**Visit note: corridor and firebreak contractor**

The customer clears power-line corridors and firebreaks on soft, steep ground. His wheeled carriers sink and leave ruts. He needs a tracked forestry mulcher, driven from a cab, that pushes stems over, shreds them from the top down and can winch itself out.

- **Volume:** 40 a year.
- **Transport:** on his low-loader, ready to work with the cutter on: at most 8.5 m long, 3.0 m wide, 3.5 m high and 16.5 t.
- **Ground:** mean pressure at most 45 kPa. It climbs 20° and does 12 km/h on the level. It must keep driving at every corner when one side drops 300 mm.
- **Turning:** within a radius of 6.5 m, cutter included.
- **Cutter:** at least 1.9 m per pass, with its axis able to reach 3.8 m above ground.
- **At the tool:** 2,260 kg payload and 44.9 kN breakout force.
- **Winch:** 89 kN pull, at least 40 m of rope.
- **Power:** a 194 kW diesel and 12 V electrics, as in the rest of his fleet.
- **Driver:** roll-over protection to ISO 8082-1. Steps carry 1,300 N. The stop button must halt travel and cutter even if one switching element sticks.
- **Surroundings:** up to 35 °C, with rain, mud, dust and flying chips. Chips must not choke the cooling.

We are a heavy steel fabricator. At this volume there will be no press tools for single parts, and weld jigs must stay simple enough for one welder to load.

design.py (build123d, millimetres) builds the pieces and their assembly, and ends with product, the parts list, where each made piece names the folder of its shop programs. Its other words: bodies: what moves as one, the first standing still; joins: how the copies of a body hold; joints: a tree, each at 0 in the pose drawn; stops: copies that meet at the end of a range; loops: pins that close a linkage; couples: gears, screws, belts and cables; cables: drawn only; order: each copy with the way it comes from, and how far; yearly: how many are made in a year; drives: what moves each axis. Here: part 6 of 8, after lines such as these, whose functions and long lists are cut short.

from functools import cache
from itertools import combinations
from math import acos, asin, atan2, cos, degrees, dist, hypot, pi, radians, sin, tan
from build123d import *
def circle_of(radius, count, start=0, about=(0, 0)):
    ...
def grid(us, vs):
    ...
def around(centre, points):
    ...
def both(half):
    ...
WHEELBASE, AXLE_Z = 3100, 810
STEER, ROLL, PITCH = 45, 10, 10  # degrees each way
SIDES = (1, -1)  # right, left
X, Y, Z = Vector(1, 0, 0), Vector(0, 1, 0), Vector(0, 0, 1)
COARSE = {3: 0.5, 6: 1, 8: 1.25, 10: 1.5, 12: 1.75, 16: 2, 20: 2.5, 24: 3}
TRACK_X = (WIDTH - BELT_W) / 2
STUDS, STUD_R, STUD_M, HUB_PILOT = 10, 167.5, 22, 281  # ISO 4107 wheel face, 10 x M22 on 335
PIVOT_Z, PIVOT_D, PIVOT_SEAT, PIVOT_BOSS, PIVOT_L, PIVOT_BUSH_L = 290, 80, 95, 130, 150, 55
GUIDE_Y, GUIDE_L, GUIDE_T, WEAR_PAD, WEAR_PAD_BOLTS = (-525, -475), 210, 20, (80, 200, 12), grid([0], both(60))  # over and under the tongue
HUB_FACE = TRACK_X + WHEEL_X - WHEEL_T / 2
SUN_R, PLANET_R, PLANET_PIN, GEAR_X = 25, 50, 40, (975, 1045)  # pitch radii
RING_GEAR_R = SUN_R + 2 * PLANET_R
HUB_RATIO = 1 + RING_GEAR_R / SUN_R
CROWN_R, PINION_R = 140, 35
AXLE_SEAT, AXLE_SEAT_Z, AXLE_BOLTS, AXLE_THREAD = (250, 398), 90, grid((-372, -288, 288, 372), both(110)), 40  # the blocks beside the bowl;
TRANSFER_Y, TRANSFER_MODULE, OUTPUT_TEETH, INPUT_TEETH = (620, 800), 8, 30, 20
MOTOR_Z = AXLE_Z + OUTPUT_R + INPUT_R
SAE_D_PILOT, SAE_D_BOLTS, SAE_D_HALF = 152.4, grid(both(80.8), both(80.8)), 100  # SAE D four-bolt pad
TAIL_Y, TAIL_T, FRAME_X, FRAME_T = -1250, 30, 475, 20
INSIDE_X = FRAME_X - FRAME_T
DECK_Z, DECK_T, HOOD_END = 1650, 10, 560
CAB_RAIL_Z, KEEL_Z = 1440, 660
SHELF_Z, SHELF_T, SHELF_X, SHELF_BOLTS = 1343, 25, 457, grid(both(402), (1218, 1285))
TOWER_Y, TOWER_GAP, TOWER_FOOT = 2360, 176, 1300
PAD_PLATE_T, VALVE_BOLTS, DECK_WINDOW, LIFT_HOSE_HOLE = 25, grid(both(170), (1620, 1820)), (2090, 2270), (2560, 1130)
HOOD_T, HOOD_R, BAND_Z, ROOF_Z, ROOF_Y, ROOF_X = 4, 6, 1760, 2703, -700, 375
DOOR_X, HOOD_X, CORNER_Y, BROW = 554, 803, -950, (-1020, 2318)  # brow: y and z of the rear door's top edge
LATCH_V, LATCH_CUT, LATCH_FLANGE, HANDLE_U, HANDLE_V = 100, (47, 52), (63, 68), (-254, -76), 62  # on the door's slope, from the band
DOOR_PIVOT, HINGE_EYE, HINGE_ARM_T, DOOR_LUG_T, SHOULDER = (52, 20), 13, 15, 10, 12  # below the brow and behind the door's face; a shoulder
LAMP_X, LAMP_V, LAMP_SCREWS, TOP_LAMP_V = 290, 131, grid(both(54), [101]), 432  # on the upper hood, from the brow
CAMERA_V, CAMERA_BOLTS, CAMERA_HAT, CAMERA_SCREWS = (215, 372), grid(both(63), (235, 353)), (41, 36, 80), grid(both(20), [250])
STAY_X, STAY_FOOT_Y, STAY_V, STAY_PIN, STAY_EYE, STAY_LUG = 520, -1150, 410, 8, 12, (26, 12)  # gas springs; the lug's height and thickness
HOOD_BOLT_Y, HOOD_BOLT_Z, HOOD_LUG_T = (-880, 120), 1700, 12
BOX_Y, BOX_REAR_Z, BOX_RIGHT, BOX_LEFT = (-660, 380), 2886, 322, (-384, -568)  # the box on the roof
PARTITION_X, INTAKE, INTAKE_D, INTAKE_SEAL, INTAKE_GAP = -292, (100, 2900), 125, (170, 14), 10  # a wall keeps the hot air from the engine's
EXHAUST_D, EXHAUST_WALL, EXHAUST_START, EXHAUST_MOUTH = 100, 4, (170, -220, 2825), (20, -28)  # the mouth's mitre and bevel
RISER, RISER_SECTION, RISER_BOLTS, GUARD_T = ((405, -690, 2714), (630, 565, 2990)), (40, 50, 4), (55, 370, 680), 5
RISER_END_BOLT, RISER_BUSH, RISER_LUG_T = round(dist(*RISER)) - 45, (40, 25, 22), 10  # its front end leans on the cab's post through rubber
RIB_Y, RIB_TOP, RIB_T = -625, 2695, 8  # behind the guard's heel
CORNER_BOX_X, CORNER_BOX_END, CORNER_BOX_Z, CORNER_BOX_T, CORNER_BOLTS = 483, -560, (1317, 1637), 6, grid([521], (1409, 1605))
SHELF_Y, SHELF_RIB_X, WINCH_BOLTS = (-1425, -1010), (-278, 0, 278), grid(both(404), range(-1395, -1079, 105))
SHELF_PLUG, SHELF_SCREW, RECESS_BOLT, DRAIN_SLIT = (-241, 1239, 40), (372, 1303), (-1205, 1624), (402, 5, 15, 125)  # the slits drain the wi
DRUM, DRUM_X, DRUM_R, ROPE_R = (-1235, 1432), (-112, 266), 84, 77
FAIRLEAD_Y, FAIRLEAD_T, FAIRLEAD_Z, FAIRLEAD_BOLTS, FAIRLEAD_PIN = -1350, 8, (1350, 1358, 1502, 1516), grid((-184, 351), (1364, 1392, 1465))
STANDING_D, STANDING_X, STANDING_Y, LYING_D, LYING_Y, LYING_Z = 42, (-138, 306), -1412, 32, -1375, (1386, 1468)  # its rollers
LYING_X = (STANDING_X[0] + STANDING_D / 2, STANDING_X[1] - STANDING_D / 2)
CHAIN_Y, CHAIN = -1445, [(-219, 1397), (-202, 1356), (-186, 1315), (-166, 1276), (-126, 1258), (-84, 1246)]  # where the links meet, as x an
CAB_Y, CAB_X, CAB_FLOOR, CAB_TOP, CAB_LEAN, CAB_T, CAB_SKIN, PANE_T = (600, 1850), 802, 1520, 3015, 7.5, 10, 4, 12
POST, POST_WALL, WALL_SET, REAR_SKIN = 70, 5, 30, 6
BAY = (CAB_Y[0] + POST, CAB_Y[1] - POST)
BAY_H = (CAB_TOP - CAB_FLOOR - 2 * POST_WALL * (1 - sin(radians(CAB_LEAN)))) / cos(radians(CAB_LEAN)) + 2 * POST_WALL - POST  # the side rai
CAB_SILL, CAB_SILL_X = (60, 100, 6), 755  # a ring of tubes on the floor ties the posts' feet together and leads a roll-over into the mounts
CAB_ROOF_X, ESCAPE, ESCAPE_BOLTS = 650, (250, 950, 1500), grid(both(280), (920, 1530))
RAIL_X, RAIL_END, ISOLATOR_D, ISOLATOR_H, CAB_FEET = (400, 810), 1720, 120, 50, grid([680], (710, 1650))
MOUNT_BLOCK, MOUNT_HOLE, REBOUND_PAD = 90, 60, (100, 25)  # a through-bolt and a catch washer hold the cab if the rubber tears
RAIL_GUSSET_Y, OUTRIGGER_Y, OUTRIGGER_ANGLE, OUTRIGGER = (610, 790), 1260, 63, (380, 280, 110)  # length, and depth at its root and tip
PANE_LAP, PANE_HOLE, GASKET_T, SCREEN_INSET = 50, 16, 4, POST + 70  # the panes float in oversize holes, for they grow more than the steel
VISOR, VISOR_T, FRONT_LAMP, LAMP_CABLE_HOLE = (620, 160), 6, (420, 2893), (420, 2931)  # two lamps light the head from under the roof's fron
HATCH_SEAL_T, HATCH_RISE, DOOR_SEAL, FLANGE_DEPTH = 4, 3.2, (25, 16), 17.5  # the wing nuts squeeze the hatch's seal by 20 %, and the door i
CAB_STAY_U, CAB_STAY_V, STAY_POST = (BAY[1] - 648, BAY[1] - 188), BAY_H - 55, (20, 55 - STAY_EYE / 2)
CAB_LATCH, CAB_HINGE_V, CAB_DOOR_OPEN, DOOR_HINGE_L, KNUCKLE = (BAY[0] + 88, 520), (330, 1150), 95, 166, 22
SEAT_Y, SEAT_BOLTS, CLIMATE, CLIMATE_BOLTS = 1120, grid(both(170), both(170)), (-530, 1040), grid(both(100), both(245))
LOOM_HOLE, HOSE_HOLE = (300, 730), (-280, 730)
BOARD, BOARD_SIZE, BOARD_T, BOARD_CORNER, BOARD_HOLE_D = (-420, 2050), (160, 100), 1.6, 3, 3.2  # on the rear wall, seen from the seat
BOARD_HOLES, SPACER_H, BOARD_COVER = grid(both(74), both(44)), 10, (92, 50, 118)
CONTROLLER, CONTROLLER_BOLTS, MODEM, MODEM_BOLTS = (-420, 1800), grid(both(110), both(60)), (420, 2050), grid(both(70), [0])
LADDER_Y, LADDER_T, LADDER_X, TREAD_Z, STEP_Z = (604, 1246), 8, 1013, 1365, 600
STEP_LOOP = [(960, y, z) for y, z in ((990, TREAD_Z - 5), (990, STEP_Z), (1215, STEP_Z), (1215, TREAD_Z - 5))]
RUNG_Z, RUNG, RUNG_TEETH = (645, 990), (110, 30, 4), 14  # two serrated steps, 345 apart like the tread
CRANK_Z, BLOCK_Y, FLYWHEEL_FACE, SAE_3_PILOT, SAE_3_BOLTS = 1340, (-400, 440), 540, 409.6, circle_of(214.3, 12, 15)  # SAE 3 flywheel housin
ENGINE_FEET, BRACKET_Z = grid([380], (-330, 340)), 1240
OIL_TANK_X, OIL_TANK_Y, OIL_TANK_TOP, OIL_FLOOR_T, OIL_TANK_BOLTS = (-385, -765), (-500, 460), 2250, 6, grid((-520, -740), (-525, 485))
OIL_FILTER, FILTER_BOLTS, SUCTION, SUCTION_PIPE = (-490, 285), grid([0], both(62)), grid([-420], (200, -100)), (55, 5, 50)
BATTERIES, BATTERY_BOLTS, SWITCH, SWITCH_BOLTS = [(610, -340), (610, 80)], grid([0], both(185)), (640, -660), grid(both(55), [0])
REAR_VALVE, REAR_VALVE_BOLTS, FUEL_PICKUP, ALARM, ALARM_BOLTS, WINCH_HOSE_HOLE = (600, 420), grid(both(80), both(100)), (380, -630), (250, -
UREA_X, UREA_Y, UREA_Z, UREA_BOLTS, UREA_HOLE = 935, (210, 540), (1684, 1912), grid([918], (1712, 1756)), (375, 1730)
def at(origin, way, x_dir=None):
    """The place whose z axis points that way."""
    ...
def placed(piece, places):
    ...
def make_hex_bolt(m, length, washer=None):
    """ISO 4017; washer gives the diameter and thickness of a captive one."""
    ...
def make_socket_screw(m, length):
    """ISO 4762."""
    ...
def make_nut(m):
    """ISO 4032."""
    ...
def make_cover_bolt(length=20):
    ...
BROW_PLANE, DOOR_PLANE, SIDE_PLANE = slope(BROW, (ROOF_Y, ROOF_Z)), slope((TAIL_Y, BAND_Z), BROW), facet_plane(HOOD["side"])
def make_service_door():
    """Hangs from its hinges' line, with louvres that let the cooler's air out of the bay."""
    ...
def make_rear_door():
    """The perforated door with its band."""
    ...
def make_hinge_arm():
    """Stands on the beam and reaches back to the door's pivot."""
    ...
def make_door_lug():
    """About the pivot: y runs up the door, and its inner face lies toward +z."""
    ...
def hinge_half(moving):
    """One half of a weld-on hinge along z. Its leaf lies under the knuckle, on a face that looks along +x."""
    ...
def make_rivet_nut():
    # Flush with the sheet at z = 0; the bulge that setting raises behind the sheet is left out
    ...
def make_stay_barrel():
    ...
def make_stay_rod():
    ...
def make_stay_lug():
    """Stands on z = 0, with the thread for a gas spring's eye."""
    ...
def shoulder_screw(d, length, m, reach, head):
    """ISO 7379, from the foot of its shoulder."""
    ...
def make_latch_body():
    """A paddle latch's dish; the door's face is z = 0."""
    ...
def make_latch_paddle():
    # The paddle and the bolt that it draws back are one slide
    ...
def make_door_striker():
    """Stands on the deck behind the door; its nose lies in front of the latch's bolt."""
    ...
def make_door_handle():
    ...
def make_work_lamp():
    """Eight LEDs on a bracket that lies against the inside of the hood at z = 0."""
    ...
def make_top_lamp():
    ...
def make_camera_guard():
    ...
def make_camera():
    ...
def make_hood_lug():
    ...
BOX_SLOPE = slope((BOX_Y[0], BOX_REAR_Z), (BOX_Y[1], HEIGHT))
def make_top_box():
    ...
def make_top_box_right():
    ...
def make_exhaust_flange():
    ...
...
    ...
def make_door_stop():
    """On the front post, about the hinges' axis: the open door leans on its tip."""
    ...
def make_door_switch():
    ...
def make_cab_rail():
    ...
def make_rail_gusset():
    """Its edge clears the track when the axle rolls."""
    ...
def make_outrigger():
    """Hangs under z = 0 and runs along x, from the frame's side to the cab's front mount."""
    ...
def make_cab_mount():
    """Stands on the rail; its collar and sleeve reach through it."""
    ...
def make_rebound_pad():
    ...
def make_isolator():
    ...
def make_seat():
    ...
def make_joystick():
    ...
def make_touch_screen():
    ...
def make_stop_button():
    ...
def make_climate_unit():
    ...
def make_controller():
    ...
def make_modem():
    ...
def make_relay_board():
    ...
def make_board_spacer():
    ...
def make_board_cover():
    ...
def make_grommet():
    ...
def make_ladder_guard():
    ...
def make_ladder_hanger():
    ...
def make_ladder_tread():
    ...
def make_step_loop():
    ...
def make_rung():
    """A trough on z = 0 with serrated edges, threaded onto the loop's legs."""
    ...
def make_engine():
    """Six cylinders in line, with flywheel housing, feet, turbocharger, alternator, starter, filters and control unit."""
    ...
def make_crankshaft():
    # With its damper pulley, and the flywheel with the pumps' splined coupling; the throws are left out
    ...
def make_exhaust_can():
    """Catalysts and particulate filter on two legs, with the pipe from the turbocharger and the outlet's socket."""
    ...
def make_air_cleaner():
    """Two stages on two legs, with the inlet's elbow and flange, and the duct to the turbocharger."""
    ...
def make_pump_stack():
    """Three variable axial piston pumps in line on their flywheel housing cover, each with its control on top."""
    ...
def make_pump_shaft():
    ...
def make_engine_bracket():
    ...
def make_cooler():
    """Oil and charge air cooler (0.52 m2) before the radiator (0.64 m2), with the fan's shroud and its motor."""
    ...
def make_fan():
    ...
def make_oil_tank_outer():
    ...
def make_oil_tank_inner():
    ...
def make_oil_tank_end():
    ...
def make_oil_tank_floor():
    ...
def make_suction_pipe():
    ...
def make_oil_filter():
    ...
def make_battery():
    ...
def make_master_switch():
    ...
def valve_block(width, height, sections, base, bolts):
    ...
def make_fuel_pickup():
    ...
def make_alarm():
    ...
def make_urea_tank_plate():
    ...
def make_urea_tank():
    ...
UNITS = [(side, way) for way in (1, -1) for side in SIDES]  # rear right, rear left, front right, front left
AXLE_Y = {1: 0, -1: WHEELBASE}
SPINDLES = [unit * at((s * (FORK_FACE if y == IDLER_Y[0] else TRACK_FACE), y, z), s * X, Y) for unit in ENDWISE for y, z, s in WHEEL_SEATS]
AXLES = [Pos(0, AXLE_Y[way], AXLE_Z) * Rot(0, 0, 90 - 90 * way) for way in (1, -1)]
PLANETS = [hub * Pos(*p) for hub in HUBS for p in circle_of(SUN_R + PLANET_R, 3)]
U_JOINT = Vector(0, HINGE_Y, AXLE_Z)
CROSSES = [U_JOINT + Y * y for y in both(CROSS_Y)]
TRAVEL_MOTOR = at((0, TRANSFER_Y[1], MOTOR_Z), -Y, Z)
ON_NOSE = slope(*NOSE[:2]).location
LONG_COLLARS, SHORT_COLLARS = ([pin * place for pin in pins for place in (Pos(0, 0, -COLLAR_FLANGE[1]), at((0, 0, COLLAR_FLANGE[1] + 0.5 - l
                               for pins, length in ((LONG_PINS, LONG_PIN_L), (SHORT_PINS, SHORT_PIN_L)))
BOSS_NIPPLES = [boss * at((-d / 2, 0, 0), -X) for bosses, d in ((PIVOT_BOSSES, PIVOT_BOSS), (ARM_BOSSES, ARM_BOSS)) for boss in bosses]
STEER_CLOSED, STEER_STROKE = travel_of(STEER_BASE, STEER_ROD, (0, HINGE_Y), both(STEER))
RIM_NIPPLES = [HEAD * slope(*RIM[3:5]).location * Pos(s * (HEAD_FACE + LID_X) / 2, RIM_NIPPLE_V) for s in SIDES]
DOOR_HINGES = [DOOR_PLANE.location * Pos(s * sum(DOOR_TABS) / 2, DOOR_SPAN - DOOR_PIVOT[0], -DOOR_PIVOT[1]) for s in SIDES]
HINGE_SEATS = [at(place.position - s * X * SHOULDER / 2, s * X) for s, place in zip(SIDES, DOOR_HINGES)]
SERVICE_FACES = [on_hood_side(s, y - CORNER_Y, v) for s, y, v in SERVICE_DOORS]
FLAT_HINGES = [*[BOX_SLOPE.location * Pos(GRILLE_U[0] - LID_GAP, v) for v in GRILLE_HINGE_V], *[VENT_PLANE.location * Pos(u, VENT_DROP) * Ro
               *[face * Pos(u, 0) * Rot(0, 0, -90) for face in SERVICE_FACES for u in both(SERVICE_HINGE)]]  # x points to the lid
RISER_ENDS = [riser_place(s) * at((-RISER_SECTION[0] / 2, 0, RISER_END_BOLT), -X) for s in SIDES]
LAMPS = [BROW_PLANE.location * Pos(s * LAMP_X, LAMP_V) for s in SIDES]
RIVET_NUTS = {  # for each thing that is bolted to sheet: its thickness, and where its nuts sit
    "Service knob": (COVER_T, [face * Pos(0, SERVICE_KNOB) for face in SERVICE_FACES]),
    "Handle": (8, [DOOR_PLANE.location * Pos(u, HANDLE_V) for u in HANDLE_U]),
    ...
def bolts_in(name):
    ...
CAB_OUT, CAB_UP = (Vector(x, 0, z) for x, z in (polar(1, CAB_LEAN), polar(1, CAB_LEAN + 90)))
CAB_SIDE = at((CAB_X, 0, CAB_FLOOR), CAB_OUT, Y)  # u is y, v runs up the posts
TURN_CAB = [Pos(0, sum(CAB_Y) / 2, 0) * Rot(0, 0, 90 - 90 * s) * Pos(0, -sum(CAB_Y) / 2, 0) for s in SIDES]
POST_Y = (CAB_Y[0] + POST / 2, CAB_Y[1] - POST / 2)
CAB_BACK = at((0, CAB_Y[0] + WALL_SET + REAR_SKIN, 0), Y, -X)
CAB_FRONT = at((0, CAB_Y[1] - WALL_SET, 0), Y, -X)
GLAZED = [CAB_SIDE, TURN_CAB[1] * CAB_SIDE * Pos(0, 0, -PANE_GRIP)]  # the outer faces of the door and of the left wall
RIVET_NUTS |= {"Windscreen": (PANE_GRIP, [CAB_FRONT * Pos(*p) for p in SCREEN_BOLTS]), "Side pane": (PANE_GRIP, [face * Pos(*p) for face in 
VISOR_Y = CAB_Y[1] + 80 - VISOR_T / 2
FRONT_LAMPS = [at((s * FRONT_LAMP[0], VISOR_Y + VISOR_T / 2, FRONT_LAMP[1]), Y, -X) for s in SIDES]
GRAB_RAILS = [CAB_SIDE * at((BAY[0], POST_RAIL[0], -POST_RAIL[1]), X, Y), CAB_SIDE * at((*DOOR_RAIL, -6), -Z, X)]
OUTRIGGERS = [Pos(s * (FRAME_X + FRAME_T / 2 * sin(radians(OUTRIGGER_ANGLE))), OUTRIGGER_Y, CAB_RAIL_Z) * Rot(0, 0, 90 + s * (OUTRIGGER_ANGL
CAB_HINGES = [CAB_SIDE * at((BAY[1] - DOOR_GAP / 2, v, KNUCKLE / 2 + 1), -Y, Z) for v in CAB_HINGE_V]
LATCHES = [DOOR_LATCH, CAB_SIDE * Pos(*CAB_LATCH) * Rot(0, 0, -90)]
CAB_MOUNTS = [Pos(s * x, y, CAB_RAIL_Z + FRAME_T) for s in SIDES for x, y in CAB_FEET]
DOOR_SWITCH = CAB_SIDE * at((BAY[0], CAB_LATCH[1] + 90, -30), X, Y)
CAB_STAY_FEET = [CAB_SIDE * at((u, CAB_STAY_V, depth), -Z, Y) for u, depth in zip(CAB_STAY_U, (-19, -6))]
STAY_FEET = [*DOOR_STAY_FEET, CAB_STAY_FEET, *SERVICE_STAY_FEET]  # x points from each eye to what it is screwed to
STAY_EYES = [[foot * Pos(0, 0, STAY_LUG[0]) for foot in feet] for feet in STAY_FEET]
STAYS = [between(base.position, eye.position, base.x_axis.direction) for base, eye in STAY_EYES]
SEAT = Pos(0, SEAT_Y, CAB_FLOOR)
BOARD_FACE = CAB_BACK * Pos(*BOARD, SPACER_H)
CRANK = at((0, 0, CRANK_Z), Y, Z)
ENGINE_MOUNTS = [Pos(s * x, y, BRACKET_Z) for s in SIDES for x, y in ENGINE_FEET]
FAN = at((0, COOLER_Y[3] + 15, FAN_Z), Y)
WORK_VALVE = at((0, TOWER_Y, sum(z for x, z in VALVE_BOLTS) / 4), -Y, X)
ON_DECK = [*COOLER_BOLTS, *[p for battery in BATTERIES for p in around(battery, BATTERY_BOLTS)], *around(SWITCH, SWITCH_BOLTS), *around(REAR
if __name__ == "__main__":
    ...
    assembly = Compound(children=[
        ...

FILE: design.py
        *placed(make_hinge_arm(), [Pos(seat.position.X - s * HINGE_ARM_T / 2, 0, 0) for s, seat in zip(SIDES, HINGE_SEATS)]),  # Hinge arm
        *placed(make_door_lug(), DOOR_HINGES),  # Door lug
        *placed(shoulder_screw(SHOULDER, SHOULDER, 10, 16, (18, 9)), HINGE_SEATS),  # Door hinge screw
        *placed(make_service_door(), SERVICE_FACES),  # Service door
        *placed(make_hood_lug(), [Pos(s * (HOOD_X - HOOD_T - HOOD_LUG_T / 2), y, 0) for s in SIDES for y in HOOD_BOLT_Y]),  # Hood lug
        *placed(make_hex_bolt(12, 20), [at((s * HOOD_X, y, HOOD_BOLT_Z), s * X) for s in SIDES for y in HOOD_BOLT_Y]),  # Hood bolt
        Location() * make_rear_door(),  # Rear door-1
        Location() * make_door_striker(),  # Door striker-1
        DOOR_PLANE.location * Pos(sum(HANDLE_U) / 2, HANDLE_V) * make_door_handle(),  # Door handle-1
        *placed(make_cover_bolt(25), bolts_in("Handle")),  # Handle bolt
        *placed(make_work_lamp(), [*[lamp * Pos(0, 0, -HOOD_T) for lamp in LAMPS], *[lamp * Pos(0, 0, -VISOR_T) for lamp in FRONT_LAMPS]]),  # Work lamp
        *placed(make_hex_bolt(8, 16), [lamp * Pos(*p) for lamp in LAMPS + FRONT_LAMPS for p in LAMP_SCREWS]),  # Lamp bolt
        BROW_PLANE.location * Pos(0, TOP_LAMP_V) * make_top_lamp(),  # Top lamp-1
        BROW_PLANE.location * make_camera_guard(),  # Camera guard-1
        BROW_PLANE.location * make_camera(),  # Camera-1
        *placed(make_socket_screw(3, 8), [BROW_PLANE.location * Pos(*p, CAMERA_HAT[1]) for p in CAMERA_SCREWS]),  # Camera screw
        *placed(make_cover_bolt(), bolts_in("Camera guard")),  # Camera guard bolt
        Location() * make_top_box(),  # Top box-1
        Location() * make_top_box_right(),  # Top box right-1
        Location() * make_top_box_left(),  # Top box left-1
        Location() * make_top_box_front(),  # Top box front-1
        Pos(0, 0, ROOF_Z + HOOD_T / 2) * make_top_box_floor(),  # Top box floor-1
        *placed(make_cover_bolt(), bolts_in("Top box")),  # Top box bolt
        BOX_SLOPE.location * Pos(0, 0, 1.5) * make_grille(),  # Grille-1
        *placed(make_star_knob(), bolts_in("Grille knob") + bolts_in("Service knob")),  # Star knob
        Location() * make_vent_panel(),  # Vent panel-1
        *placed(make_cover_bolt(), bolts_in("Vent panel")),  # Vent panel bolt

        *placed(make_hinge_base(), FLAT_HINGES),  # Hinge base
        *placed(make_hinge_flap(), FLAT_HINGES),  # Hinge flap
        Pos(PARTITION_X, 0, 0) * make_partition(),  # Partition-1
        at((PARTITION_X, *INTAKE), X) * make_intake_seal(),  # Intake seal-1
        Pos(BOX_RIGHT, *EXHAUST_START[1:]) * make_exhaust_flange(),  # Exhaust flange-1
        *placed(make_cover_bolt(35), bolts_in("Exhaust flange")),  # Exhaust flange bolt
        exhaust_place(0) * exhaust_tube(0),  # Exhaust stub-1
        exhaust_place(1) * exhaust_tube(1),  # Exhaust riser-1
        exhaust_place(2) * exhaust_tube(2),  # Exhaust tip-1
        *placed(make_limb_riser(), [riser_place(s) for s in SIDES]),  # Limb riser
        *placed(make_riser_cap(), [riser_place(s) * Pos(0, 0, 2) for s in SIDES]),  # Riser cap
        *placed(make_side_guard(), [guard_plane(s).location * Pos(0, 0, s * GUARD_T / 2) for s in SIDES]),  # Side guard
        *placed(make_cover_bolt(), bolts_in("Riser")),  # Riser bolt
        *placed(make_guard_rib(), [Pos(0, RIB_Y, 0) * Rot(0, 0, 90 - 90 * s) for s in SIDES]),  # Guard rib
        *placed(make_riser_lug(), [guard_plane(s).location * Pos(0, 0, -s * (RISER_SECTION[0] + RISER_BUSH[1] + RISER_LUG_T / 2)) for s in SIDES]),  # Riser lug
        *placed(make_riser_bush(), RISER_ENDS),  # Riser bush
        *placed(make_hex_bolt(10, 50, (40, 3)), bolts_in("Riser end")),  # Riser end bolt
        *placed(make_rivet_nut(), [seat for grip, seats in RIVET_NUTS.values() for seat in seats]),  # Rivet nut
        Pos(0, 0, DECK_Z - DECK_T / 2) * make_right_sill(),  # Right sill-1
        Pos(0, 0, DECK_Z - DECK_T / 2) * make_left_sill(),  # Left sill-1
        Pos(0, 0, DECK_Z - DECK_T / 2) * make_rear_deck(),  # Rear deck-1
        Location() * make_right_corner_box(),  # Right corner box-1
        Location() * make_left_corner_box(),  # Left corner box-1
        *placed(make_corner_box_floor(), [Pos(0, 0, CORNER_BOX_Z[0] + CORNER_BOX_T) * Rot(0, 90 - 90 * s, 0) for s in SIDES]),  # Corner box floor
        *placed(make_corner_box_lug(), [Pos(0, TAIL_Y + CORNER_BOX_T + FRAME_T / 2, 0) * Rot(0, 0, 90 - 90 * s) for s in SIDES]),  # Corner box lug
        *placed(make_hex_bolt(16, 30), [at((s * x, TAIL_Y, z), -Y) for s in SIDES for x, z in CORNER_BOLTS]),  # Corner box bolt
        Pos(0, TAIL_Y - FRAME_T / 2, 0) * make_shelf_back(),  # Shelf back-1
        Pos(0, 0, SHELF_Z - SHELF_T / 2) * make_shelf_plate(),  # Shelf plate-1
        *placed(make_shelf_rib(), [Pos(x, 0, 0) for x in SHELF_RIB_X]),  # Shelf rib
        *placed(make_hex_bolt(24, 50), [at((x, TAIL_Y - FRAME_T, z), -Y, X) for x, z in SHELF_BOLTS]),  # Shelf bolt
        at((SHELF_PLUG[0], TAIL_Y - FRAME_T, SHELF_PLUG[1]), -Y) * make_shelf_plug(),  # Shelf plug-1
        at((SHELF_SCREW[0], TAIL_Y - FRAME_T, SHELF_SCREW[1]), -Y) * make_hex_bolt(8, 16),  # Shelf screw-1
        *placed(make_hex_bolt(10, 16), [at((s * INSIDE_X, *RECESS_BOLT), -s * X) for s in SIDES]),  # Recess bolt
        Location() * make_right_loop_handle(),  # Right loop handle-1
        Location() * make_left_loop_handle(),  # Left loop handle-1
        Location() * make_winch_body(),  # Winch body-1
        at((0, *DRUM), X) * make_winch_drum(),  # Winch drum-1
        *placed(make_hex_bolt(16, 30), [Pos(*p, SHELF_Z + 6) for p in WINCH_BOLTS]),  # Winch bolt
        Location() * make_fairlead(),  # Fairlead-1
        *placed(fairlead_roller(STANDING_D, *FAIRLEAD_Z[1:3]), [Pos(x, STANDING_Y, 0) for x in STANDING_X]),  # Standing roller
        *placed(fairlead_roller(LYING_D, *LYING_X), [at((0, LYING_Y, z), X) for z in LYING_Z]),  # Lying roller
        *placed(make_hex_bolt(12, 25), [at((x, FAIRLEAD_Y - FAIRLEAD_T, z), -Y) for x, z in FAIRLEAD_BOLTS]),  # Fairlead bolt
        *placed(make_grease_nipple(), [Pos(x, STANDING_Y, FAIRLEAD_Z[3]) for x in STANDING_X] + BOSS_NIPPLES + RIM_NIPPLES),  # Grease nipple
        Location() * make_hook_chain(),  # Hook chain-1
        Location() * make_hook(),  # Hook-1
        at((CHAIN[0][0], CHAIN_Y - 5, CHAIN[0][1]), -Y) * make_hex_bolt(10, 25),  # Chain bolt-1
        *placed(make_cab_rail(), [Pos(0, 0, CAB_RAIL_Z + FRAME_T / 2) * Rot(0, 90 - 90 * s, 0) for s in SIDES]),  # Cab rail
        *placed(make_rail_gusset(), [Pos(0, y, 0) * Rot(0, 0, 90 - 90 * s) for s in SIDES for y in RAIL_GUSSET_Y]),  # Rail gusset
        *placed(make_outrigger(), OUTRIGGERS),  # Outrigger
        *placed(make_cab_mount(), CAB_MOUNTS),  # Cab mount
        *placed(make_rebound_pad(), [foot * at((0, 0, -FRAME_T), -Z) for foot in CAB_MOUNTS]),  # Rebound pad
        *placed(make_nut(24), [foot * at((0, 0, -FRAME_T - REBOUND_PAD[1]), -Z) for foot in CAB_MOUNTS]),  # Cab nut
        Pos(0, 0, CAB_FLOOR - CAB_T / 2) * make_cab_floor(),  # Cab floor-1
        *placed(make_mount_block(), [foot * Pos(0, 0, ISOLATOR_H + CAB_T) for foot in CAB_MOUNTS]),  # Mount block
        *placed(make_hex_bolt(24, 160), [foot * Pos(0, 0, ISOLATOR_H + CAB_T + FRAME_T) for foot in CAB_MOUNTS]),  # Cab bolt
        *placed(make_cab_side_sill(), [at((s * CAB_SILL_X, BAY[0], CAB_FLOOR + CAB_SILL[1] / 2), Y, X) for s in SIDES]),  # Cab side sill
        *placed(make_cab_cross_sill(), [at((-CROSS_SILL_L / 2, y, CAB_FLOOR + CAB_SILL[1] / 2), X, Z) for y in POST_Y]),  # Cab cross sill
        *placed(make_cab_post(), [turn * at((cab_half(CAB_FLOOR, POST / 2), y, CAB_FLOOR), CAB_UP, CAB_OUT) for turn in TURN_CAB for y in POST_Y]),  # Cab post
        *placed(make_cab_header(), [at((-HEADER_L / 2, y, CAB_TOP - POST / 2), X, Z) for y in POST_Y]),  # Cab header
        *placed(make_cab_side_rail(), [turn * CAB_SIDE * at((BAY[0], BAY_H + POST / 2, -POST / 2), X, Y) for turn in TURN_CAB]),  # Cab side rail
        Pos(0, 0, CAB_TOP + CAB_T / 2) * make_cab_roof(),  # Cab roof-1
        Pos(0, VISOR_Y, 0) * make_visor(),  # Visor-1
        *placed(make_grab_rail(), GRAB_RAILS),  # Grab rail
        Pos(0, 0, CAB_TOP + CAB_T) * make_hatch_seal(),  # Hatch seal-1
        Pos(0, 0, CAB_TOP + CAB_T + HATCH_RISE + 3) * make_escape_hatch(),  # Escape hatch-1
        *placed(make_escape_hatch_bolt(), [Pos(*p, CAB_TOP + CAB_T + HATCH_RISE + 6) for p in ESCAPE_BOLTS]),  # Escape hatch bolt
        *placed(make_wing_nut(), [at((*p, CAB_TOP), -Z) for p in ESCAPE_BOLTS]),  # Wing nut
        CAB_SIDE * Pos(0, 0, -FLANGE_DEPTH - CAB_SKIN) * make_door_flange(),  # Door flange-1
        CAB_SIDE * Pos(0, 0, -FLANGE_DEPTH) * make_door_seal(),  # Door seal-1
        *placed(make_stay_lug(), [foot * Pos((STAY_EYE + STAY_LUG[1]) / 2, 0, 0) for feet in STAY_FEET for foot in feet if foot is not CAB_STAY_FEET[0]]),  # Stay lug
        STAY_EYES[2][0] * at((STAY_EYE / 2 + STAY_POST[1], 0, 0), -X) * make_stay_post(),  # Stay post-1
        *placed(make_stay_barrel(), [barrel for barrel, _ in STAYS]),  # Stay barrel
        *placed(make_stay_rod(), [piston_rod for _, piston_rod in STAYS]),  # Stay rod
        *placed(shoulder_screw(STAY_PIN, STAY_EYE, 6, 11, (13, 5.5)), [eye * at((STAY_EYE / 2, 0, 0), -X) for eyes in STAY_EYES for eye in eyes]),  # Stay screw
        CAB_BACK * Pos(0, 0, -REAR_SKIN / 2) * make_cab_rear_wall(),  # Cab rear wall-1
        CAB_FRONT * Pos(0, 0, -CAB_SKIN / 2) * make_cab_front_wall(),  # Cab front wall-1
        CAB_FRONT * Pos(0, 0, GASKET_T / 2) * make_windscreen_gasket(),  # Windscreen gasket-1
        CAB_FRONT * Pos(0, 0, GASKET_T + PANE_T / 2) * make_windscreen(),  # Windscreen-1
        GLAZED[1] * Pos(0, 0, -CAB_SKIN / 2) * make_cab_side_wall(),  # Cab side wall-1
        *placed(make_side_gasket(), [face * Pos(0, 0, GASKET_T / 2) for face in GLAZED]),  # Side gasket
        *placed(make_side_pane(), [face * Pos(0, 0, GASKET_T + PANE_T / 2) for face in GLAZED]),  # Side pane
        *placed(make_hex_bolt(10, 35, (30, 2)), bolts_in("Side pane") + bolts_in("Windscreen")),  # Pane bolt
        CAB_SIDE * Pos(0, 0, -3) * make_cab_door(),  # Cab door-1
        CAB_SIDE * at((0, CAB_LATCH[1], 0), Y, Z) * make_cab_striker(),  # Cab striker-1
        CAB_HINGES[0] * Pos(0, 0, 150) * make_door_stop(),  # Door stop-1
        DOOR_SWITCH * make_door_switch(),  # Door switch-1
        *placed(hinge_half(False), CAB_HINGES),  # Door hinge pin
        *placed(hinge_half(True), CAB_HINGES),  # Door hinge leaf
        *placed(make_latch_body(), LATCHES),  # Latch body
        *placed(make_latch_paddle(), LATCHES),  # Latch paddle
        SEAT * make_seat(),  # Seat-1
        *placed(make_joystick(), [SEAT * Pos(s * 320, 250, 580) for s in SIDES]),  # Joystick
        SEAT * Pos(360, 316, 580) * make_touch_screen(),  # Touch screen-1
        SEAT * Pos(320, 60, 630) * make_stop_button(),  # Stop button-1
        Pos(*CLIMATE, CAB_FLOOR) * make_climate_unit(),  # Climate unit-1
        *placed(make_cover_bolt(), [Pos(*p, CAB_FLOOR + 8) for p in around((0, SEAT_Y), SEAT_BOLTS) + around(CLIMATE, CLIMATE_BOLTS)]),  # Floor bolt
        *placed(make_grommet(), [Pos(*p, CAB_FLOOR) for p in (LOOM_HOLE, HOSE_HOLE)]),  # Grommet
        CAB_BACK * Pos(*CONTROLLER) * make_controller(),  # Controller-1
        CAB_BACK * Pos(*MODEM) * make_modem(),  # Modem-1
        *placed(make_socket_screw(6, 12), [CAB_BACK * Pos(*p, 6) for p in around(CONTROLLER, CONTROLLER_BOLTS) + around(MODEM, MODEM_BOLTS)]),  # Controller screw
        *placed(make_board_spacer(), [BOARD_FACE * Pos(*p, -SPACER_H) for p in BOARD_HOLES]),  # Board spacer
        BOARD_FACE * make_relay_board(),  # Relay board-1
        *placed(make_socket_screw(3, 6), [BOARD_FACE * Pos(*p, BOARD_T) for p in BOARD_HOLES]),  # Board screw
        CAB_BACK * Pos(*BOARD) * make_board_cover(),  # Board cover-1
        *placed(make_socket_screw(6, 8), [CAB_BACK * Pos(*BOARD, 2) * Pos(u, 0) for u in both(BOARD_COVER[2] - 12)]),  # Board cover screw
        Pos(0, LADDER_Y[0], 0) * make_ladder_guard(),  # Ladder guard-1
        Pos(0, LADDER_Y[1], 0) * make_ladder_hanger(),  # Ladder hanger-1
        Location() * make_ladder_tread(),  # Ladder tread-1
        Location() * make_step_loop(),  # Step loop-1
        *placed(make_rung(), [Pos(STEP_LOOP[0][0], (STEP_LOOP[0][1] + STEP_LOOP[-1][1]) / 2, z) for z in RUNG_Z]),  # Rung
        *placed(make_engine_bracket(), [Pos(0, y, BRACKET_Z - FRAME_T / 2) * Rot(0, 0, 90 - 90 * s) for s in SIDES for x, y in ENGINE_FEET]),  # Engine bracket
        *placed(make_isolator(), ENGINE_MOUNTS),  # Isolator
        *placed(make_hex_bolt(16, 40), [*[foot * at((0, 0, -FRAME_T), -Z) for foot in ENGINE_MOUNTS], *[foot * Pos(0, 0, ISOLATOR_H + FRAME_T) for foot in ENGINE_MOUNTS]]),  # Isolator bolt
        Location() * make_engine(),  # Engine-1
        CRANK * make_crankshaft(),  # Crankshaft-1
        Location() * make_exhaust_can(),  # Exhaust can-1
        Location() * make_air_cleaner(),  # Air cleaner-1
        Pos(EXHAUST_START) * Pos(35, 0, EXHAUST_D / 2 + 16) * make_hex_bolt(10, 16),  # Exhaust clamp bolt-1
        CRANK * make_pump_stack(),  # Pump stack-1
        CRANK * make_pump_shaft(),  # Pump shaft-1
        *placed(make_socket_screw(10, 35), [CRANK * Pos(*p, FLYWHEEL_FACE + 15) for p in SAE_3_BOLTS]),  # Pump screw
        Location() * make_cooler(),  # Cooler-1
        FAN * make_fan(),  # Fan-1
        Location() * make_oil_tank_outer(),  # Oil tank outer-1
        Location() * make_oil_tank_inner(),  # Oil tank inner-1
        *placed(make_oil_tank_end(), [Location(), Pos(0, OIL_TANK_Y[1] - OIL_TANK_Y[0] - HOOD_T, 0)]),  # Oil tank end
        Pos(0, 0, DECK_Z + OIL_FLOOR_T / 2) * make_oil_tank_floor(),  # Oil tank floor-1
        *placed(make_suction_pipe(), [at((*p, DECK_Z), -Z) for p in SUCTION]),  # Suction pipe
        Pos(*OIL_FILTER, OIL_TANK_TOP) * make_oil_filter(),  # Oil filter-1
        *placed(make_battery(), [Pos(*p, DECK_Z) for p in BATTERIES]),  # Battery
        Pos(*SWITCH, DECK_Z) * make_master_switch(),  # Master switch-1
        Pos(*REAR_VALVE, DECK_Z) * valve_block(200, 130, 4, (200, 236), REAR_VALVE_BOLTS),  # Rear valve-1
        Pos(*ALARM, DECK_Z) * make_alarm(),  # Alarm-1
        *placed(make_cover_bolt(), [*[Pos(*p, DECK_Z + 8) for p in ON_DECK], *[Pos(*p, DECK_Z + OIL_FLOOR_T) for p in OIL_TANK_BOLTS]]),  # Deck bolt
        *placed(make_cover_bolt(25), bolts_in("Filter")),  # Filter bolt
        Pos(*FUEL_PICKUP, DECK_Z) * make_fuel_pickup(),  # Fuel pickup-1
        WORK_VALVE * valve_block(288, 150, 6, (380, 240), grid(both(170), both(100))),  # Work valve-1
        *placed(make_cover_bolt(), [at((x, TOWER_Y - 8, z), -Y) for x, z in VALVE_BOLTS]),  # Work valve bolt
        *placed(make_urea_tank_plate(), [Pos(0, y - 4 * s, 0) for y, s in zip(UREA_Y, SIDES)]),  # Urea tank plate
        Location() * make_urea_tank(),  # Urea tank-1
        *placed(make_cover_bolt(), [at((x, y - 8 * s, z), -s * Y) for y, s in zip(UREA_Y, SIDES) for x, z in UREA_BOLTS]),  # Urea tank bolt
    ])

# ======== The product ========
S355, S235, WEAR, PIN_STEEL, BRONZE = "structural steel S355", "mild steel S235", "wear steel 450 HB", "alloy steel 42CrMo4", "phosphor bronze"
GREY, BLACK, RED, ZINC = "#4b5056 paint", "#1d1e20 paint", "#b3141f paint", "zinc steel"
# Bolts of M16 and over are class 10.9, the rest 8.8; those without a locking patch go in with thread locker.
pieces, bodies = {}, {"rear frame": []}
joins, joints, stops, loops, couples, drives, cables, order = ([] for _ in range(8))


def made(material, finish, *names, **more):
    for name in names:
        pieces[name] = {"folder": name.lower().replace(" ", "_"), "material": material, "finish": finish, **more}


def bought(what, finish, material, kilograms, **more):
    """The parts of one bought unit, with the mass of each."""
    for name, kg in kilograms.items():
        pieces[name] = {"bought": what, "finish": finish, "material": material, "grams": round(1000 * kg), **more}


def standard(size, *names, finish=ZINC):
    for name in names:
        pieces[name] = {"bought": size, "finish": finish}


def thread(m, start, end, male=False, pitch=None):
    return {"male": male, "d": m, "pitch": pitch or COARSE[m], "from": start, "to": end}


def sets(name, count=1, k=0):
    """The names of the k-th set of so many copies."""
    return [f"{name}-{k * count + i + 1}" for i in range(count)]


def one(name, k=0):
    return f"{name}-{k + 1}"


def join(how, first, second):
    """Joins each of the first copies to each of the second."""
    listed = lambda names: [names] if isinstance(names, str) else names
    joins.extend([a, b, how] for a in listed(first) for b in listed(second))


def put(names, way=None, travel=300, **more):
    return {"put": [names] if isinstance(names, str) else names, **({"from": way, "travel": travel} if way is not None else {}), **more}


def group(name, steps, way=None, travel=300, **more):
    """Steps that build a group aside and then put it in."""
    return [{"group": name, "steps": steps}, put("@" + name, way, travel, **more)]


def hinge(body, on, point, axis, copies, **more):
    """A body and the hinge that carries it, which has the body's name unless it is given one."""
    bodies[body] = copies
    joints.append({"name": body, "type": "hinge", "on": on, "moves": body, "at": point, "axis": axis, **more})


def cylinder(name, k, base_body, rod_body, places):
    """Hangs the k-th cylinder of that name between two bodies."""
    (barrel, piston_rod), label = places, f"{name.lower()} {k + 1}"
    axis = barrel.x_axis.direction
    hinge(f"{label} barrel", base_body, barrel.position, axis, [one(f"{name} barrel", k)])
    bodies[f"{label} rod"] = [one(f"{name} rod", k)]
    joints.append({"name": f"{label} stroke", "type": "slide", "on": f"{label} barrel", "moves": f"{label} rod", "at": (barrel * Pos(0, 0, 150)).position, "axis": barrel.z_axis.direction})
    loops.append({"between": [f"{label} rod", rod_body], "at": piston_rod.position, "axis": axis})
    return [one(f"{name} barrel", k), one(f"{name} rod", k)]


def cylinder_unit(name, what, barrel, piston_rod):
    bought(what, BLACK, "steel", {f"{name} barrel": barrel})
    bought(what, "chrome", "steel", {f"{name} rod": piston_rod})


def washer_bolt(m, length, washer, *names):
    for name in names:
        bought(f"hexagon bolt M{m}x{length} with captive washer {washer} and locking patch, for {name.lower()}", ZINC, "steel", {name: 7.85e-6 * m * (0.8 * m * length + 1.2 * m * m + 0.3 * washer ** 2)},
               threads=[thread(m, (0, 0, 0), (0, 0, -length), True)])

# ---- Track units
made(S355, BLACK, "Drive disc", "Upper clamp plate", "Lower clamp plate", "Hanger gusset", "Hanger strap", "Hanger cheek", "Pocket floor", "Pocket wall", "Hanger plate", "Pivot socket",
     "Track plate", "Pivot boss", "Track spacer", "Stop peg", "Tongue guide", "Fork plate", "Fork tongue", "Wheel spindle")
made(PIN_STEEL, "steel", "Pivot pin", "Ram pin", "Fork pin")
made(BRONZE, "bronze", "Pivot bush")
made(WEAR, BLACK, "Stop pad")
made("cast steel", BLACK, "Drive sprocket")
for belt in ("Right rear belt", "Left rear belt", "Front belt"):
    bought(f"endless rubber track 630 x 157 x 32, steel cord, as {belt.lower()}", "#232324 rubber", "rubber NR", {belt: 265})
TRACK_WHEEL = "rubber-tyred track wheel, 440 or 260 x 228, on a sealed taper roller hub"
bought(TRACK_WHEEL, BLACK, "steel", {"Idler": 38, "Roller": 18})
bought(TRACK_WHEEL, ZINC, "steel", {"Idler hub": 11, "Roller hub": 8, "Wheel bearing": 2})
bought("pressed steel hub cap 82", BLACK, "steel", {"Hub cap": 0.25})
bought("track tension ram 50 x 100 with gas cushion", BLACK, "steel", {"Tension ram": 11})
bought("wheel nut M22x1.5 with captive washer", ZINC, "steel", {"Wheel nut": 0.15}, threads=[thread(STUD_M, (0, 0, 0), (0, 0, 27), pitch=1.5)])
bought("hexagon bolt M20x35 with captive washer 65 and locking patch", ZINC, "steel", {"Spindle bolt": 0.35}, threads=[thread(20, (0, 0, 0), (0, 0, -35), True)])
standard("ISO4017 M20x240", "Clamp bolt", finish="blackened steel")
washer_bolt(16, 25, 55, "Ram pin bolt")
bought("graphite-plugged bronze wear plate 80 x 200 x 12, tapped M10", "bronze", BRONZE, {"Wear pad": 1.5}, threads=[thread(10, (*p, 0), (*p, -WEAR_PAD[2])) for p in WEAR_PAD_BOLTS])
standard("ISO4017 M10x30", "Wear pad bolt")
standard("ISO2338 25x50", "Clamp dowel", "Carrier dowel", finish="steel")
standard("ISO4017 M20x60", "Pivot bolt", finish="blackened steel")
UNIT_NAMES = ["rear right", "rear left", "front right", "front left"]
BELTS = ["Right rear belt-1", "Left rear belt-1", "Front belt-1", "Front belt-2"]
AXLE_BODY = {1: "rear axle", -1: "front frame"}


def track_unit(k):
    """Bodies, joints and joins of one track unit; gives the steps that build it and put it on its axle."""
    (side, way), name = UNITS[k], UNIT_NAMES[k]
    out, right, tail = side * X, way * X, -way * Y
    of = lambda piece, count=1: sets(piece, count, k)
    plates, forks, gussets, guides, pegs, bushes, pads = (of(p, 2) for p in ("Track plate", "Fork plate", "Hanger gusset", "Tongue guide", "Stop peg", "Pivot bush", "Stop pad"))
    spindles, bearings, bolts, caps = (of(p, 8) for p in ("Wheel spindle", "Wheel bearing", "Spindle bolt", "Hub cap"))
    wheels, hubs = (of(f"Idler{part}", 4) + of(f"Roller{part}", 4) for part in ("", " hub"))
    cheeks, floors, walls = (of(p, 2) for p in ("Hanger cheek", "Pocket floor", "Pocket wall"))
    sprocket, spacers, nipple = one("Drive sprocket", k), of("Track spacer", 3), one("Grease nipple", k + 2)
    dowels, liners, liner_bolts = of("Clamp dowel", 2), of("Wear pad", 2), of("Wear pad bolt", 4)
    bodies[f"{name} track"] += [sprocket, *of("Drive disc"), *of("Wheel nut", STUDS)]
    bodies[AXLE_BODY[way]] += [*of("Upper clamp plate"), *of("Lower clamp plate"), *of("Clamp bolt", 4), *dowels, *gussets, *of("Hanger strap"), *cheeks, *floors, *walls,
                               *of("Hanger plate"), *of("Pivot socket"), *pads, *of("Pivot pin"), *of("Pivot bolt")]
    hinge(f"{name} pitch", AXLE_BODY[way], (side * TRACK_X, AXLE_Y[way], PIVOT_Z), out,
          [BELTS[k], *plates, *of("Pivot boss"), nipple, *bushes, *spacers, *pegs, *guides, *forks, *of("Fork tongue"), *of("Tension ram"), *of("Fork pin"), *of("Ram pin"), *of("Ram pin bolt", 2),
           *liners, *liner_bolts, *spindles, *bearings, *bolts], range=both(PITCH), holds_by="load")
    stops.extend({"joint": f"{name} pitch", "at": angle, "between": [peg, pad]} for angle, peg, pad in zip(both(PITCH), pegs, pads))
    for i, wheel in enumerate(wheels):
        hinge(f"{name} wheel {i + 1}", f"{name} pitch", SPINDLES[8 * k + i].position, -X, [wheel, hubs[i], caps[i]])
        couples.append({"follows": f"{name} wheel {i + 1}", "drive": f"{name} track", "between": [wheel, sprocket], "belt": BELTS[k]})
        join("weld", spindles[i], (forks if i < 2 else plates)[i % 2])
        join("press", caps[i], hubs[i])
    join("weld", sprocket, of("Drive disc"))
    join("weld", gussets, of("Hanger plate") + of("Lower clamp plate") + of("Hanger strap"))
    for gusset, cheek, floor, wall in zip(gussets, cheeks, floors, walls):
        join("weld", floor, [gusset, wall, *of("Hanger plate")])
        join("weld", [cheek, wall], of("Lower clamp plate"))
        join("weld", wall, [gusset, cheek])
    join("weld", of("Pivot socket"), of("Hanger plate"))
    join("weld", pads, of("Hanger plate"))
    join("weld", plates, of("Pivot boss") + spacers + pegs + guides)
    join("weld", forks, of("Fork tongue"))
    join("press", bushes, of("Pivot boss"))
    join("press", dowels, of("Lower clamp plate"))
    bracket = [put(of("Hanger plate")), put(of("Pivot socket"), out), *[put(names, -out) for names in (gussets, of("Hanger strap"), floors, walls, cheeks)],
               put(of("Lower clamp plate"), Z), put(pads, -Z, 50), put(dowels, Z, 60)]
    drive_wheel = [put(sprocket), put(of("Drive disc"), out)]
    fork = [put(of("Fork tongue")), put(forks[0], right), put(forks[1], -right), put(spindles[0], right), put(spindles[1], -right)]
    frame = [put(plates[0]), put(guides + spacers, -right), put(plates[1], -right), put(of("Pivot boss"), out), put(pegs, -out), put(spindles[2::2], right), put(spindles[3::2], -right),
             put(bushes[0], right), put(bushes[1], -right), put(nipple, Z - tail, 30), put(liners, tail, 400), put(liner_bolts[:2], Z, 40), put(liner_bolts[2:], -Z, 40),
             put(of("Tension ram"), tail, 900), *group(f"{name} fork", fork, tail, 650),
             put(of("Fork pin") + of("Ram pin"), right), put(of("Ram pin bolt", 2), -right)]
    for i, face in enumerate((right, -right)):
        frame += [put([wheels[j], hubs[j], bearings[j]], face) for j in range(i, 8, 2)] + [put(bolts[i::2], face), put(caps[i::2], face)]
    return [*group(f"{name} bracket", bracket, -Z), put(of("Upper clamp plate"), path=[Z * 10, tail * 350, out * 800]), put(of("Clamp bolt", 4), Z, 250),
            *group(f"{name} drive wheel", drive_wheel, out, 500), put(of("Wheel nut", STUDS), out, 100),
            *group(f"{name} track frame", frame, out, 800), put(of("Pivot pin"), out, 500), put(of("Pivot bolt"), -out, 100),
            put(BELTS[k], in_place="wound")]

# ---- Axles and drive line: one motor drives all four hubs, 1.5 x 4 x 6 = 36 to 1
AXLE = "planetary drive axle 24:1 with hydraulic differential lock"
bought(AXLE, BLACK, "ductile iron", {"Axle housing": 330, "Hub drum": 45, "Planet carrier": 33})
bought(AXLE, "steel", "steel", {"Differential": 32, "Axle pinion": 6, "Half shaft": 16, "Ring gear": 18, "Planet": 3.5, "Hub bearing": 3.3})
bought(AXLE, "brass", "brass", {"Planet washer": 0.1})
bought(AXLE, "black rubber", "rubber NBR", {"Hub seal": 0.4})
pieces["Planet carrier"]["threads"] = [thread(STUD_M, (*p, HUB_FACE + 10), (*p, HUB_FACE + 55), True, 1.5) for p in circle_of(STUD_R, STUDS)]

pieces["Axle housing"]["threads"] = [thread(20, (*p, AXLE_SEAT_Z), (*p, AXLE_SEAT_Z - AXLE_THREAD)) for p in AXLE_BOLTS]
TRANSFER = "transfer gearbox 1.5:1 with spring-applied parking brake"
bought(TRANSFER, BLACK, "cast iron", {"Transfer case": 70}, threads=[thread(20, (v, TRANSFER_Y[1], MOTOR_Z + u), (v, TRANSFER_Y[1] - 30, MOTOR_Z + u)) for u, v in SAE_D_BOLTS])
bought(TRANSFER, "steel", "steel", {"Output gear": 30, "Input gear": 14})
bought("variable axial piston motor 160 cc, 420 bar, with speed pickup", BLACK, "cast iron", {"Travel motor": 52, "Travel motor shaft": 12})
bought("short propeller shaft with two universal joints, splines 8 x 42 x 48", BLACK, "steel", {"Rear shaft": 12})
bought("sliding propeller shaft with two universal joints of 25 degrees, splines 8 x 42 x 48", BLACK, "steel",
       {"Middle shaft": 10, "Shaft cross": 1.5, "Shaft sleeve": 3, "Shaft slide": 3, "Front shaft": 19})
bought("flange ball bearing UCF210", BLACK, "cast iron", {"Shaft bearing": 1.7, "Shaft bearing ring": 0.8})
standard("ISO4017 M20x60", "Axle bolt")
standard("ISO4017 M16x40", "Transfer bolt")
standard("ISO4017 M16x35", "Shaft bearing bolt")
standard("ISO4762 M20x45", "Travel motor screw")
hinge("rear axle", "rear frame", (0, 0, AXLE_Z), Y, ["Axle housing-1", "Trunnion bush-1"], range=both(ROLL), holds_by="load", name="axle roll")  # only the ground rolls it
hinge("front frame", "rear frame", U_JOINT, Z, ["Axle housing-2", *sets("Axle bolt", 8), "Shaft bearing-2", *sets("Shaft bearing bolt", 4, 1)], range=both(STEER), name="steering")
hinge("travel motor", "rear frame", TRAVEL_MOTOR.position, Y, ["Travel motor shaft-1", "Input gear-1"])
hinge("rear shaft", "rear frame", U_JOINT, Y, ["Axle pinion-1", "Rear shaft-1", "Output gear-1", "Middle shaft-1", "Shaft bearing ring-1"])
# Each cross takes half of the steering angle, and the two inner forks lie in one plane, so that the front axle turns as evenly as the rear one
hinge("rear cross", "rear shaft", CROSSES[0], Z, ["Shaft cross-1"])
hinge("shaft sleeve", "rear cross", CROSSES[0], X, ["Shaft sleeve-1"])
bodies["shaft slide"] = ["Shaft slide-1"]
joints.append({"name": "shaft slide", "type": "slide", "on": "shaft sleeve", "moves": "shaft slide", "at": U_JOINT, "axis": Y})
hinge("front cross", "shaft slide", CROSSES[1], X, ["Shaft cross-2"])
hinge("front shaft", "front frame", U_JOINT, Y, ["Axle pinion-2", "Front shaft-1", "Shaft bearing ring-2"])
loops += [{"between": ["front cross", "front shaft"], "at": CROSSES[1] + s * Z * 51, "axis": Z} for s in SIDES]  # the cross's two trunnions in the front yoke
axle_parts = []
for a, (end, way) in enumerate((("rear", 1), ("front", -1))):
    hinge(f"{end} differential", AXLE_BODY[way], AXLES[a].position, -X, [one("Differential", a), *sets("Half shaft", 2, a)])
    bodies[AXLE_BODY[way]] += sets("Ring gear", 2, a) + sets("Hub bearing", 4, a)
    counts = {"Axle housing": 1, "Differential": 1, "Axle pinion": 1, "Half shaft": 2, "Ring gear": 2, "Planet": 6, "Planet washer": 6, "Hub bearing": 4, "Hub seal": 2, "Hub drum": 2, "Planet carrier": 2}
    axle_parts.append([copy for piece, count in counts.items() for copy in sets(piece, count, a)])


def geared(follows, drive, ratio, *between):
    couples.append({"follows": follows, "drive": drive, "ratio": ratio, "between": between, "unit": True})


for k, (name, (side, way)) in enumerate(zip(UNIT_NAMES, UNITS)):
    hinge(f"{name} track", AXLE_BODY[way], (side * TRACK_X, AXLE_Y[way], AXLE_Z), -X, [one("Hub drum", k), one("Planet carrier", k), one("Hub seal", k), *sets("Planet washer", 3, k)])
    for i in range(3 * k, 3 * k + 3):
        hinge(f"planet {i + 1}", f"{name} track", (PLANETS[i] * Pos(0, 0, sum(GEAR_X) / 2)).position, -X, [one("Planet", i)])
        geared(f"planet {i + 1}", f"{name} track", -RING_GEAR_R / PLANET_R, one("Planet", i), one("Planet carrier", k))
    if k:
        geared(f"{name} track", f"{name.split()[0]} differential", 1 / HUB_RATIO, one("Planet carrier", k), one("Half shaft", k))
geared("rear differential", "rear right track", HUB_RATIO, "Half shaft-1", "Planet carrier-1")
geared("rear shaft", "rear differential", CROWN_R / PINION_R, "Axle pinion-1", "Differential-1")
couples.append({"follows": "travel motor", "drive": "rear shaft", "ratio": -OUTPUT_TEETH / INPUT_TEETH, "between": ["Input gear-1", "Output gear-1"]})
geared("front differential", "front shaft", PINION_R / CROWN_R, "Differential-2", "Axle pinion-2")
drives.append({"joint": "rear right track", "by": ["Travel motor-1", "Travel motor shaft-1"], "rated": 28200, "peak": 33800, "speed": 522, "brake": True})

# ---- Frames: MAG fillet welds throughout
made(S355, GREY, "Rear side plate", "Tail plate", "Belly plate", "Belly hatch", "Recess wall", "Tank wall", "Transfer plate", "Rear end wall", "Rear keel plate", "Hinge lug", "Hinge boss", "Steering lug",
     "Clevis plate", "Front side plate", "Front end wall", "Steering yoke", "Front keel plate", "Front deck", "Front nose", "Axle pad", "Tower plate", "Tower web", "Tower brace", "Pump hatch", "Lock lug")
made(S355, BLACK, "Rear cradle plate", "Front cradle plate", "Cradle tie", "Cradle bush", "Trunnion boss", "Trunnion plate")
made(S355, RED, "Lock bar", "Arm prop")
made(PIN_STEEL, "steel", "Hinge pin", "Trunnion")
bought("graphite-plugged flanged bronze bush 80 x 95 x 39", "bronze", BRONZE, {"Hinge bush": 0.8})
bought("graphite-plugged flanged bronze bush 90 x 105 x 55", "bronze", BRONZE, {"Trunnion bush": 1.2})
bought("graphite-plugged flanged bronze bush 140 x 155 x 46", "bronze", BRONZE, {"Journal bush": 1.6})
bought("weld-in fuel filler elbow 60 with vented locking cap", BLACK, "steel", {"Filler neck": 1.8})
bought("weld-in socket 60 with screw plug, for cleaning the tank", BLACK, "steel", {"Tank plug": 0.8})
standard("ISO4017 M10x20", "Hatch bolt")
standard("ISO4762 M20x60", "Trunnion screw", finish="blackened steel")
standard("ISO4017 M12x40", "Hinge pin bolt")
standard("ISO4017 M24x80", "Lock bolt")
standard("ISO4032 M24", "Lock nut")
washer_bolt(10, 20, 24, "Pump hatch bolt", "Arm prop bolt")
rear_sides, front_sides = sets("Rear side plate", 2), sets("Front side plate", 2)
rear_webs = ["Belly plate-1", "Recess wall-1", "Tank wall-1", "Rear cradle plate-1", "Front cradle plate-1", "Transfer plate-1", "Rear end wall-1", "Rear keel plate-1"]
front_webs = ["Front end wall-1", "Front keel plate-1", "Front deck-1", "Front nose-1"]
bodies["front frame"] += [*front_sides, *front_webs, *sets("Clevis plate", 4), *sets("Hinge pin", 2), *sets("Hinge pin bolt", 6), *sets("Steering yoke", 2), *sets("Axle pad", 2),
                          *sets("Tower plate", 2), *sets("Tower web", 2), *sets("Tower brace", 2), *sets("Lock lug", 2, 2), "Arm prop-1", *sets("Arm prop bolt", 2)]
join("weld", rear_sides, rear_webs + ["Tail plate-1"])
join("weld", "Belly plate-1", ["Recess wall-1", "Tank wall-1"])
join("weld", "Rear keel plate-1", ["Transfer plate-1", "Rear end wall-1"])
join("weld", "Tank plug-1", rear_sides[0])
join("weld", "Filler neck-1", rear_sides[1])
join("weld", "Cradle bush-1", "Front cradle plate-1")
join("weld", "Trunnion boss-1", "Rear cradle plate-1")
join("weld", sets("Cradle tie", 2), ["Rear cradle plate-1", "Front cradle plate-1"])
join("press", "Trunnion-1", "Trunnion boss-1")
join("press", "Journal bush-1", "Cradle bush-1")
join("press", "Trunnion bush-1", "Axle housing-1")
join("weld", sets("Lock lug", 4), rear_sides[1])
join("weld", sets("Lock lug", 2, 2), front_sides[1])
join("weld", sets("Hinge lug", 2), "Rear end wall-1")
join("weld", sets("Steering lug", 4), "Transfer plate-1")
join("weld", front_sides, front_webs)
join("weld", sets("Clevis plate", 4) + sets("Steering yoke", 2), "Front end wall-1")
for k in range(2):
    join("weld", one("Hinge boss", k), one("Hinge lug", k))
    join("press", one("Hinge bush", k), one("Hinge boss", k))
    join("weld", sets("Steering lug", 2, k), rear_sides[k])
    join("weld", front_sides[k], [one("Axle pad", k), one("Tower web", k)])
    join("weld", one("Tower plate", k), one("Tower web", k))
    join("weld", one("Tower brace", k), [front_sides[k], one("Tower web", k), one("Tower plate", k)])
stops.extend({"joint": "axle roll", "at": -s * ROLL, "between": [one("Upper clamp plate", k), rear_sides[k]]} for k, s in enumerate(SIDES))
rear_weldment = [put(rear_sides[0]), *[put(web, -X, 1000) for web in rear_webs], put(rear_sides[1], -X), put("Tail plate-1", -Y), put("Cradle bush-1", Y, 100),
                 put("Trunnion boss-1", -Y, 45), put(sets("Cradle tie", 2), -Z, 450), put(sets("Lock lug", 4), -X, 50),
                 put(sets("Steering lug", 4), Y, 200), put(sets("Hinge lug", 2), Y), put(sets("Hinge boss", 2), Z, 60), put("Tank plug-1", X, 50), put("Filler neck-1", -X, 50)]
front_weldment = [put(front_sides[0]), *[put(web, -X, 800) for web in front_webs], put(front_sides[1], -X), put(sets("Axle pad", 2), -Z),
                  put(sets("Clevis plate", 4) + sets("Steering yoke", 2), -Y, 400), *[put(one(p, k), s * X) for k, s in enumerate(SIDES) for p in ("Tower web", "Tower brace", "Tower plate")], put(sets("Lock lug", 2, 2), -X, 50)]


def shaft_bearing(k, way):
    return [put([one("Shaft bearing", k), one("Shaft bearing ring", k)], way, 400), put(sets("Shaft bearing bolt", 4, k), way, 60)]


def collars(name, places, first, head_plates, far_plates):
    """Welds the collars for a pair of arm pins, right and left, into their plates, and gives the steps."""
    names = sets(name, 12)[2 * first:2 * first + 4]
    for collar, seat in zip(names, [seat for pair in zip(head_plates, far_plates) for seat in pair]):
        join("weld", collar, seat)
    return [put(collar, place.z_axis.direction, 25) for collar, place in zip(names, places[2 * first:])]


front_weldment += [step for first in (0, 2) for step in collars("Long pin collar", LONG_COLLARS, first, sets("Tower plate", 2), front_sides)]
rear_drive_line = [put(sets("Hinge bush", 2), -Z, 60), put("Journal bush-1", -Y, 60), *group("rear axle", [put(axle_parts[0]), put("Trunnion bush-1", -Y, 70)], path=[(0, -60, 0), (0, 0, -600)]),
                   put("Trunnion-1", -Y, 230), put("Trunnion plate-1", -Y, 50), put(sets("Trunnion screw", 4), -Y, 80), put("Rear shaft-1", Y, 450),
                   put(["Transfer case-1", "Output gear-1", "Input gear-1"], path=[(0, 200, 0), (0, 0, 1000)]), put(sets("Transfer bolt", 4), Y, 400),
                   put(["Travel motor-1", "Travel motor shaft-1"], path=[(0, 80, 0), (0, 0, 800)]), *[put(sets("Travel motor screw", 4)[k::2], path=[Y * 47, X * 60 * s, Y * 320]) for k, s in enumerate(SIDES)],
                   *shaft_bearing(0, Y), put(["Middle shaft-1", *sets("Shaft cross", 2), "Shaft sleeve-1", "Shaft slide-1", "Front shaft-1"], Y, 1000)]
front_half = [*group("front half", [*front_weldment, *shaft_bearing(1, -Y), put(axle_parts[1], -Z, 500),
                                    *[put(sets("Axle bolt", 8)[k::2], path=[Z * 70, -s * Y * 110, -Z * 500]) for k, s in enumerate(SIDES)]], Y, 1500),
              put("Hinge pin-1", -Z, 150), put("Hinge pin-2", Z, 150), put(sets("Hinge pin bolt", 3), -Z, 60), put(sets("Hinge pin bolt", 3, 1), Z, 60),
              put("Lock bar-1", -X, 100), put(sets("Lock bolt", 2), Z, 90), put(sets("Lock nut", 2), -Z, 40), put("Arm prop-1", Z), put(sets("Arm prop bolt", 2), ON_NOSE.z_axis.direction, 80)]
pump_hatches = [put(names, s * X, 50) for k, s in enumerate(SIDES) for names in (one("Pump hatch", k), sets("Pump hatch bolt", 6, k))]

# ---- Steering, arms and tool carrier; the work pump gives 248 bar
made(S355, BLACK, "Arm plate", "Arm top strip", "Arm bottom strip", "Arm boss", "Cross tube", "Cross tube cap", "Hose guide", "Tilt lug", "Carrier plate", "Carrier ear", "Tilt ear", "Pin stop",
     "Long pin collar", "Short pin collar")
made(PIN_STEEL, "steel", "Steering pin", "Long pin", "Short pin")
made(BRONZE, "bronze", "Arm bush")
cylinder_unit("Steering", f"hydraulic cylinder 76 x 45 x {STEER_STROKE} with bushed eyes", 13, 9)
